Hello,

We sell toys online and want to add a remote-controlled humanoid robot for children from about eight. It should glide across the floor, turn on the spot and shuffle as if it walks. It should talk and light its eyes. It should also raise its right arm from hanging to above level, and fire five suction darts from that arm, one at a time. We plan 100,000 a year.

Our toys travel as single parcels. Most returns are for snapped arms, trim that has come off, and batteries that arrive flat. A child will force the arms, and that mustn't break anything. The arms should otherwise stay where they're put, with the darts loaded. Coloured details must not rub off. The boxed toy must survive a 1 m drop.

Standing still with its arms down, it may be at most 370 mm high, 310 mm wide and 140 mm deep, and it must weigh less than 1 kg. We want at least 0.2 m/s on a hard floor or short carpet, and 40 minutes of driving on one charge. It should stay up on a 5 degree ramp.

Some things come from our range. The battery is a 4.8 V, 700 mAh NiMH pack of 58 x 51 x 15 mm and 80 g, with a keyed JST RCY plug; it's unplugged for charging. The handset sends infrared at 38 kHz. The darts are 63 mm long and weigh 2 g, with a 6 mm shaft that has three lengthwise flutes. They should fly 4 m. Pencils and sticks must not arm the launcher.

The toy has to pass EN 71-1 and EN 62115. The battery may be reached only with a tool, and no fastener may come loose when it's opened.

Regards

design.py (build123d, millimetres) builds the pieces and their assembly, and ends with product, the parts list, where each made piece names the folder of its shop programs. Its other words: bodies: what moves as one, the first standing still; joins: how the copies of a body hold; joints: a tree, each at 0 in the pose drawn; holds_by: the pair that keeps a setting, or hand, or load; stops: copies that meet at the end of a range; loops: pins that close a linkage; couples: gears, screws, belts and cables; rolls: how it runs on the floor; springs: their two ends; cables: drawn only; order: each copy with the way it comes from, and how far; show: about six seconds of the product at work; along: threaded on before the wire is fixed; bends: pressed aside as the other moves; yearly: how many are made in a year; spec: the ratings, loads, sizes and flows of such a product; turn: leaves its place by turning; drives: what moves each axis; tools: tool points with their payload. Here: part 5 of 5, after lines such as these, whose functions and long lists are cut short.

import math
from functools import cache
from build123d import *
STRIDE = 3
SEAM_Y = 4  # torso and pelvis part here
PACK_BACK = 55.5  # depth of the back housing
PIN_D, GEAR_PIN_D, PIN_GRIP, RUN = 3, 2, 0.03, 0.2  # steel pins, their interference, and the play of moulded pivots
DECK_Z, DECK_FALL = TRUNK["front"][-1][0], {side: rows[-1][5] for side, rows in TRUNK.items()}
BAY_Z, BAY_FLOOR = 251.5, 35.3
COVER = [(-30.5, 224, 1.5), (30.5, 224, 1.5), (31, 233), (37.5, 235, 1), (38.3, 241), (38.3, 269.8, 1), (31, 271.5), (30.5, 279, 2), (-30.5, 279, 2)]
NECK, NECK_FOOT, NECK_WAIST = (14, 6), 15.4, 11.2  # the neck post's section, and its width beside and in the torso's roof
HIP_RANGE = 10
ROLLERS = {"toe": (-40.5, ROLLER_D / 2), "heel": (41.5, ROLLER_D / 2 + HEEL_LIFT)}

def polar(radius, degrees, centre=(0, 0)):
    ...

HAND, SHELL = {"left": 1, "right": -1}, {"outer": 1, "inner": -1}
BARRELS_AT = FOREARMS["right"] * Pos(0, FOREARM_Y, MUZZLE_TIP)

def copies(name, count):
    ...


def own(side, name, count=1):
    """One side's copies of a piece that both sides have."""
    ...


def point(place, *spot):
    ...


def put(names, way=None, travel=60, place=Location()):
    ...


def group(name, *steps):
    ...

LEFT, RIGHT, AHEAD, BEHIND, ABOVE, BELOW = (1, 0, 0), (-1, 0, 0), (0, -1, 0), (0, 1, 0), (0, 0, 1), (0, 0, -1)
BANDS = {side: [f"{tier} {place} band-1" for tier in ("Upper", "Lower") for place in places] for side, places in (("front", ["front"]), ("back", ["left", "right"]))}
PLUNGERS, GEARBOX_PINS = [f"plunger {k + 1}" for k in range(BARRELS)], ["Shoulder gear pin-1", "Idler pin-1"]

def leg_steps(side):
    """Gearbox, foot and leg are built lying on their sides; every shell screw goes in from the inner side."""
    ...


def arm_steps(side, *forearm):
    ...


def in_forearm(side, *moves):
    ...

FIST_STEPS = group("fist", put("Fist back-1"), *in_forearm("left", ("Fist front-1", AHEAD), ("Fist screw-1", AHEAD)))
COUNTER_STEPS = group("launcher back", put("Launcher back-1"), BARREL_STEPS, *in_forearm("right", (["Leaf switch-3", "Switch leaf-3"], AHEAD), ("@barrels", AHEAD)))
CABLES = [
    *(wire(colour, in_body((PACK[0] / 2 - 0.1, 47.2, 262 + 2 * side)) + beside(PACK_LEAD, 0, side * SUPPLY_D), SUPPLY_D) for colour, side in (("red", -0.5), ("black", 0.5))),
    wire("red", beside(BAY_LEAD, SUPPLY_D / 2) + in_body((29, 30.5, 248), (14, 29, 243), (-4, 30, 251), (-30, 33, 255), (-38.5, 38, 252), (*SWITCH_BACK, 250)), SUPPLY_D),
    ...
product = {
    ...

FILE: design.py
    "tools": [{"on": "Muzzle-1", "at": point(BARRELS_AT, 0, 0, 0), "payload_kg": 0.01}],
    "rolls": {"along": list(AHEAD), "driven_by": "left axle",
              "wheels": [wheel for side in HAND for wheel in ([f"{side} axle", *own(side, "Tyre", 2)],
                      *([f"{side} {end} roller", roller] for end, roller in zip(ROLLERS, own(side, "Roller", 2))))]},
    # Rails: 4.8 V, 3 A at most, from the pack, which has its own PTC, through a 3 A plug, the 3 A slide switch (the only stop that cuts every drive), the 3 A inlet J1 and a PTC that trips at 3 A;
    # a suppressor clamps it when the robot is pushed along, and shorts a reversed pack. 3.3 V, 0.25 A from each of the 16 V regulators U2 (controller, lamps, receiver) and U8 (amplifier).
    # Left foot, right foot and shoulder motors, 0.35 A and 1 A stalled, each behind a PTC that trips at 0.75 A: bridges U3, U4, U5, by J2, J3, J4 and a pair of 28 AWG each. The controller starts them 20 ms apart.
    # Launcher motor, 0.15 A: transistor Q1, by J6 and a pair; the dart counter by J6 and a second pair. Limit switches: J5, a pair each. Speaker: amplifier U7, by J7 and a pair.
    # Eye lamps and infrared receiver: 3.3 V, by J8 and four wires. Chest lamp: 3.3 V and 330 ohm, by J9 and a pair.
    # Each wire is cut 15 mm longer for every pivot that it passes, and the battery's 80 mm longer, so that the back can lie open; soldered ends have hot-melt. They are drawn taut
    "cables": CABLES,
    "order": [
        group("lower body", leg_steps("left"), put("@left leg"), put("Rocker pin-1", RIGHT), put("Hip link-1", RIGHT),
              group("rocker", put("Rocker-1"), put("Arm rod-1", RIGHT), put("Rod screw-1", RIGHT)), put("@rocker", RIGHT), put("Hip link-2", RIGHT),
              leg_steps("right"), put("@right leg", RIGHT),
              put("Centring spring-1", AHEAD), put("Centring spring-2", BEHIND), put("Pelvis front-1", AHEAD, 90), put("Pelvis back-1", BEHIND, 90),
              put(copies("Pelvis screw", 3), BEHIND)),
        arm_steps("left", FIST_STEPS, *in_forearm("left", ("Forearm back-1", BEHIND), ("@fist", AHEAD), ("Forearm front-1", AHEAD),
                                                  (copies("Forearm screw", 2), BEHIND))),
        group("cranked arm", put("@left arm"), put("Arm crank-1", RIGHT)),
        arm_steps("right", COUNTER_STEPS, *in_forearm("right", ("@launcher back", BEHIND), ("Launcher front-1", AHEAD), (copies("Launcher screw", 4), BEHIND),
                                                      ("Muzzle-1", BELOW))),
        group("clutch", put("Clutch hub-1"), put("Shoulder gear-1", LEFT), put("Clutch spring-1", LEFT), put("Clutch plate-1", LEFT), put("Clutch screw-1", LEFT)),
        group("worm drive", put(["Motor-3", "Motor shaft-3"]), put("Worm-1", AHEAD, 20)),
        group("shoulder gearbox", put("Shoulder gearlid-1"), put(GEARBOX_PINS, RIGHT), put("@worm drive", RIGHT), put("Worm wheel-1", RIGHT),
              put("Shoulder idler-1", RIGHT), put("@clutch", RIGHT),
              put("Shoulder gearcase-1", RIGHT), put(copies("Gearbox screw", 2), LEFT), *(put([f"Leaf switch-{k}", f"Switch leaf-{k}"], RIGHT) for k in (1, 2)),
              put("@right arm", RIGHT)),
        group("collar", put("Collar-1"), put("Speaker-1", BELOW, 30)),
        group("head", put("Face-1"), put("Visor-1", BEHIND), put("Head board-1", BEHIND), put("Neck post-1", BEHIND), put("Helmet-1", BEHIND), put("Head screw-1", BEHIND),
              put("Ear disc-1", LEFT), put("Ear disc-2", RIGHT), put("@collar", BELOW)),
        group("switch", put(["Power switch-1", "Switch slider-1"]), put("Switch cap-1", BEHIND, 10)),
        group("back", put("Torso back-1"), put("@switch", AHEAD, 90)),
        # The chest lies face down. Each unit is plugged into the board as it is laid in, and the back goes on last.
        put("Torso front-1"), put("Chest lamp-1", BEHIND, 90), put("Main board-1", BEHIND), put(copies("Board screw", 2), BEHIND),
        {"put": ["@head"], "path": [[0, NECK[1] / 2 + RUN, round((NECK[1] / 2 + RUN) * DECK_FALL["front"], 2)], [0, 0, 60]]},
        put("@cranked arm", BEHIND, 120), put("@lower body", BEHIND, 120), put("Rod screw-2", RIGHT),
        put("@shoulder gearbox", BEHIND, 120), put("@back", BEHIND, 120), put(copies("Torso screw", 4), BEHIND, 70),
        *(put(trim, way, 90) for side, way in (("front", AHEAD), ("back", BEHIND)) for trim in (*BANDS[side], f"{side.capitalize()} waist insert-1")),
        group("connector", put("Battery socket-1"), put("Battery plug-1", ABOVE, 20)), *(put(name, BEHIND) for name in ("Battery pack-1", "@connector", "Cover ring-1")),
        {**put("Battery cover-1", (*polar(1, 14), 0)), "turn": {"at": [COVER[0][0], SEAM_Y + PACK_BACK, BAY_Z], "axis": list(ABOVE), "angle": 14}},
        put("Cover screw-1", BEHIND),
    ],
    "show": [
        {"light": True, "seconds": 0.4},
        *({"move": {"left hip": hip, "left axle": axle}, "seconds": 0.7} for hip, axle in ((-HIP_RANGE - STRIDE, 200), (HIP_RANGE - STRIDE, 400), (0, 600))),
        {"move": {"right shoulder": 70, "right elbow": 10, "right spread": 5, "left elbow": 35, "left spread": 12}, "seconds": 1.4}, {"move": {"cam": 360}, "seconds": 1.2, "steady": True},
        {"move": {"right shoulder": 0, "right elbow": 0, "right spread": 0, "left elbow": 0, "left spread": 0, "left axle": 0}, "seconds": 1.4},
    ],
    "spec": {"size": [270, 120, 330], "grams": 800, "volts": 4.8},
}
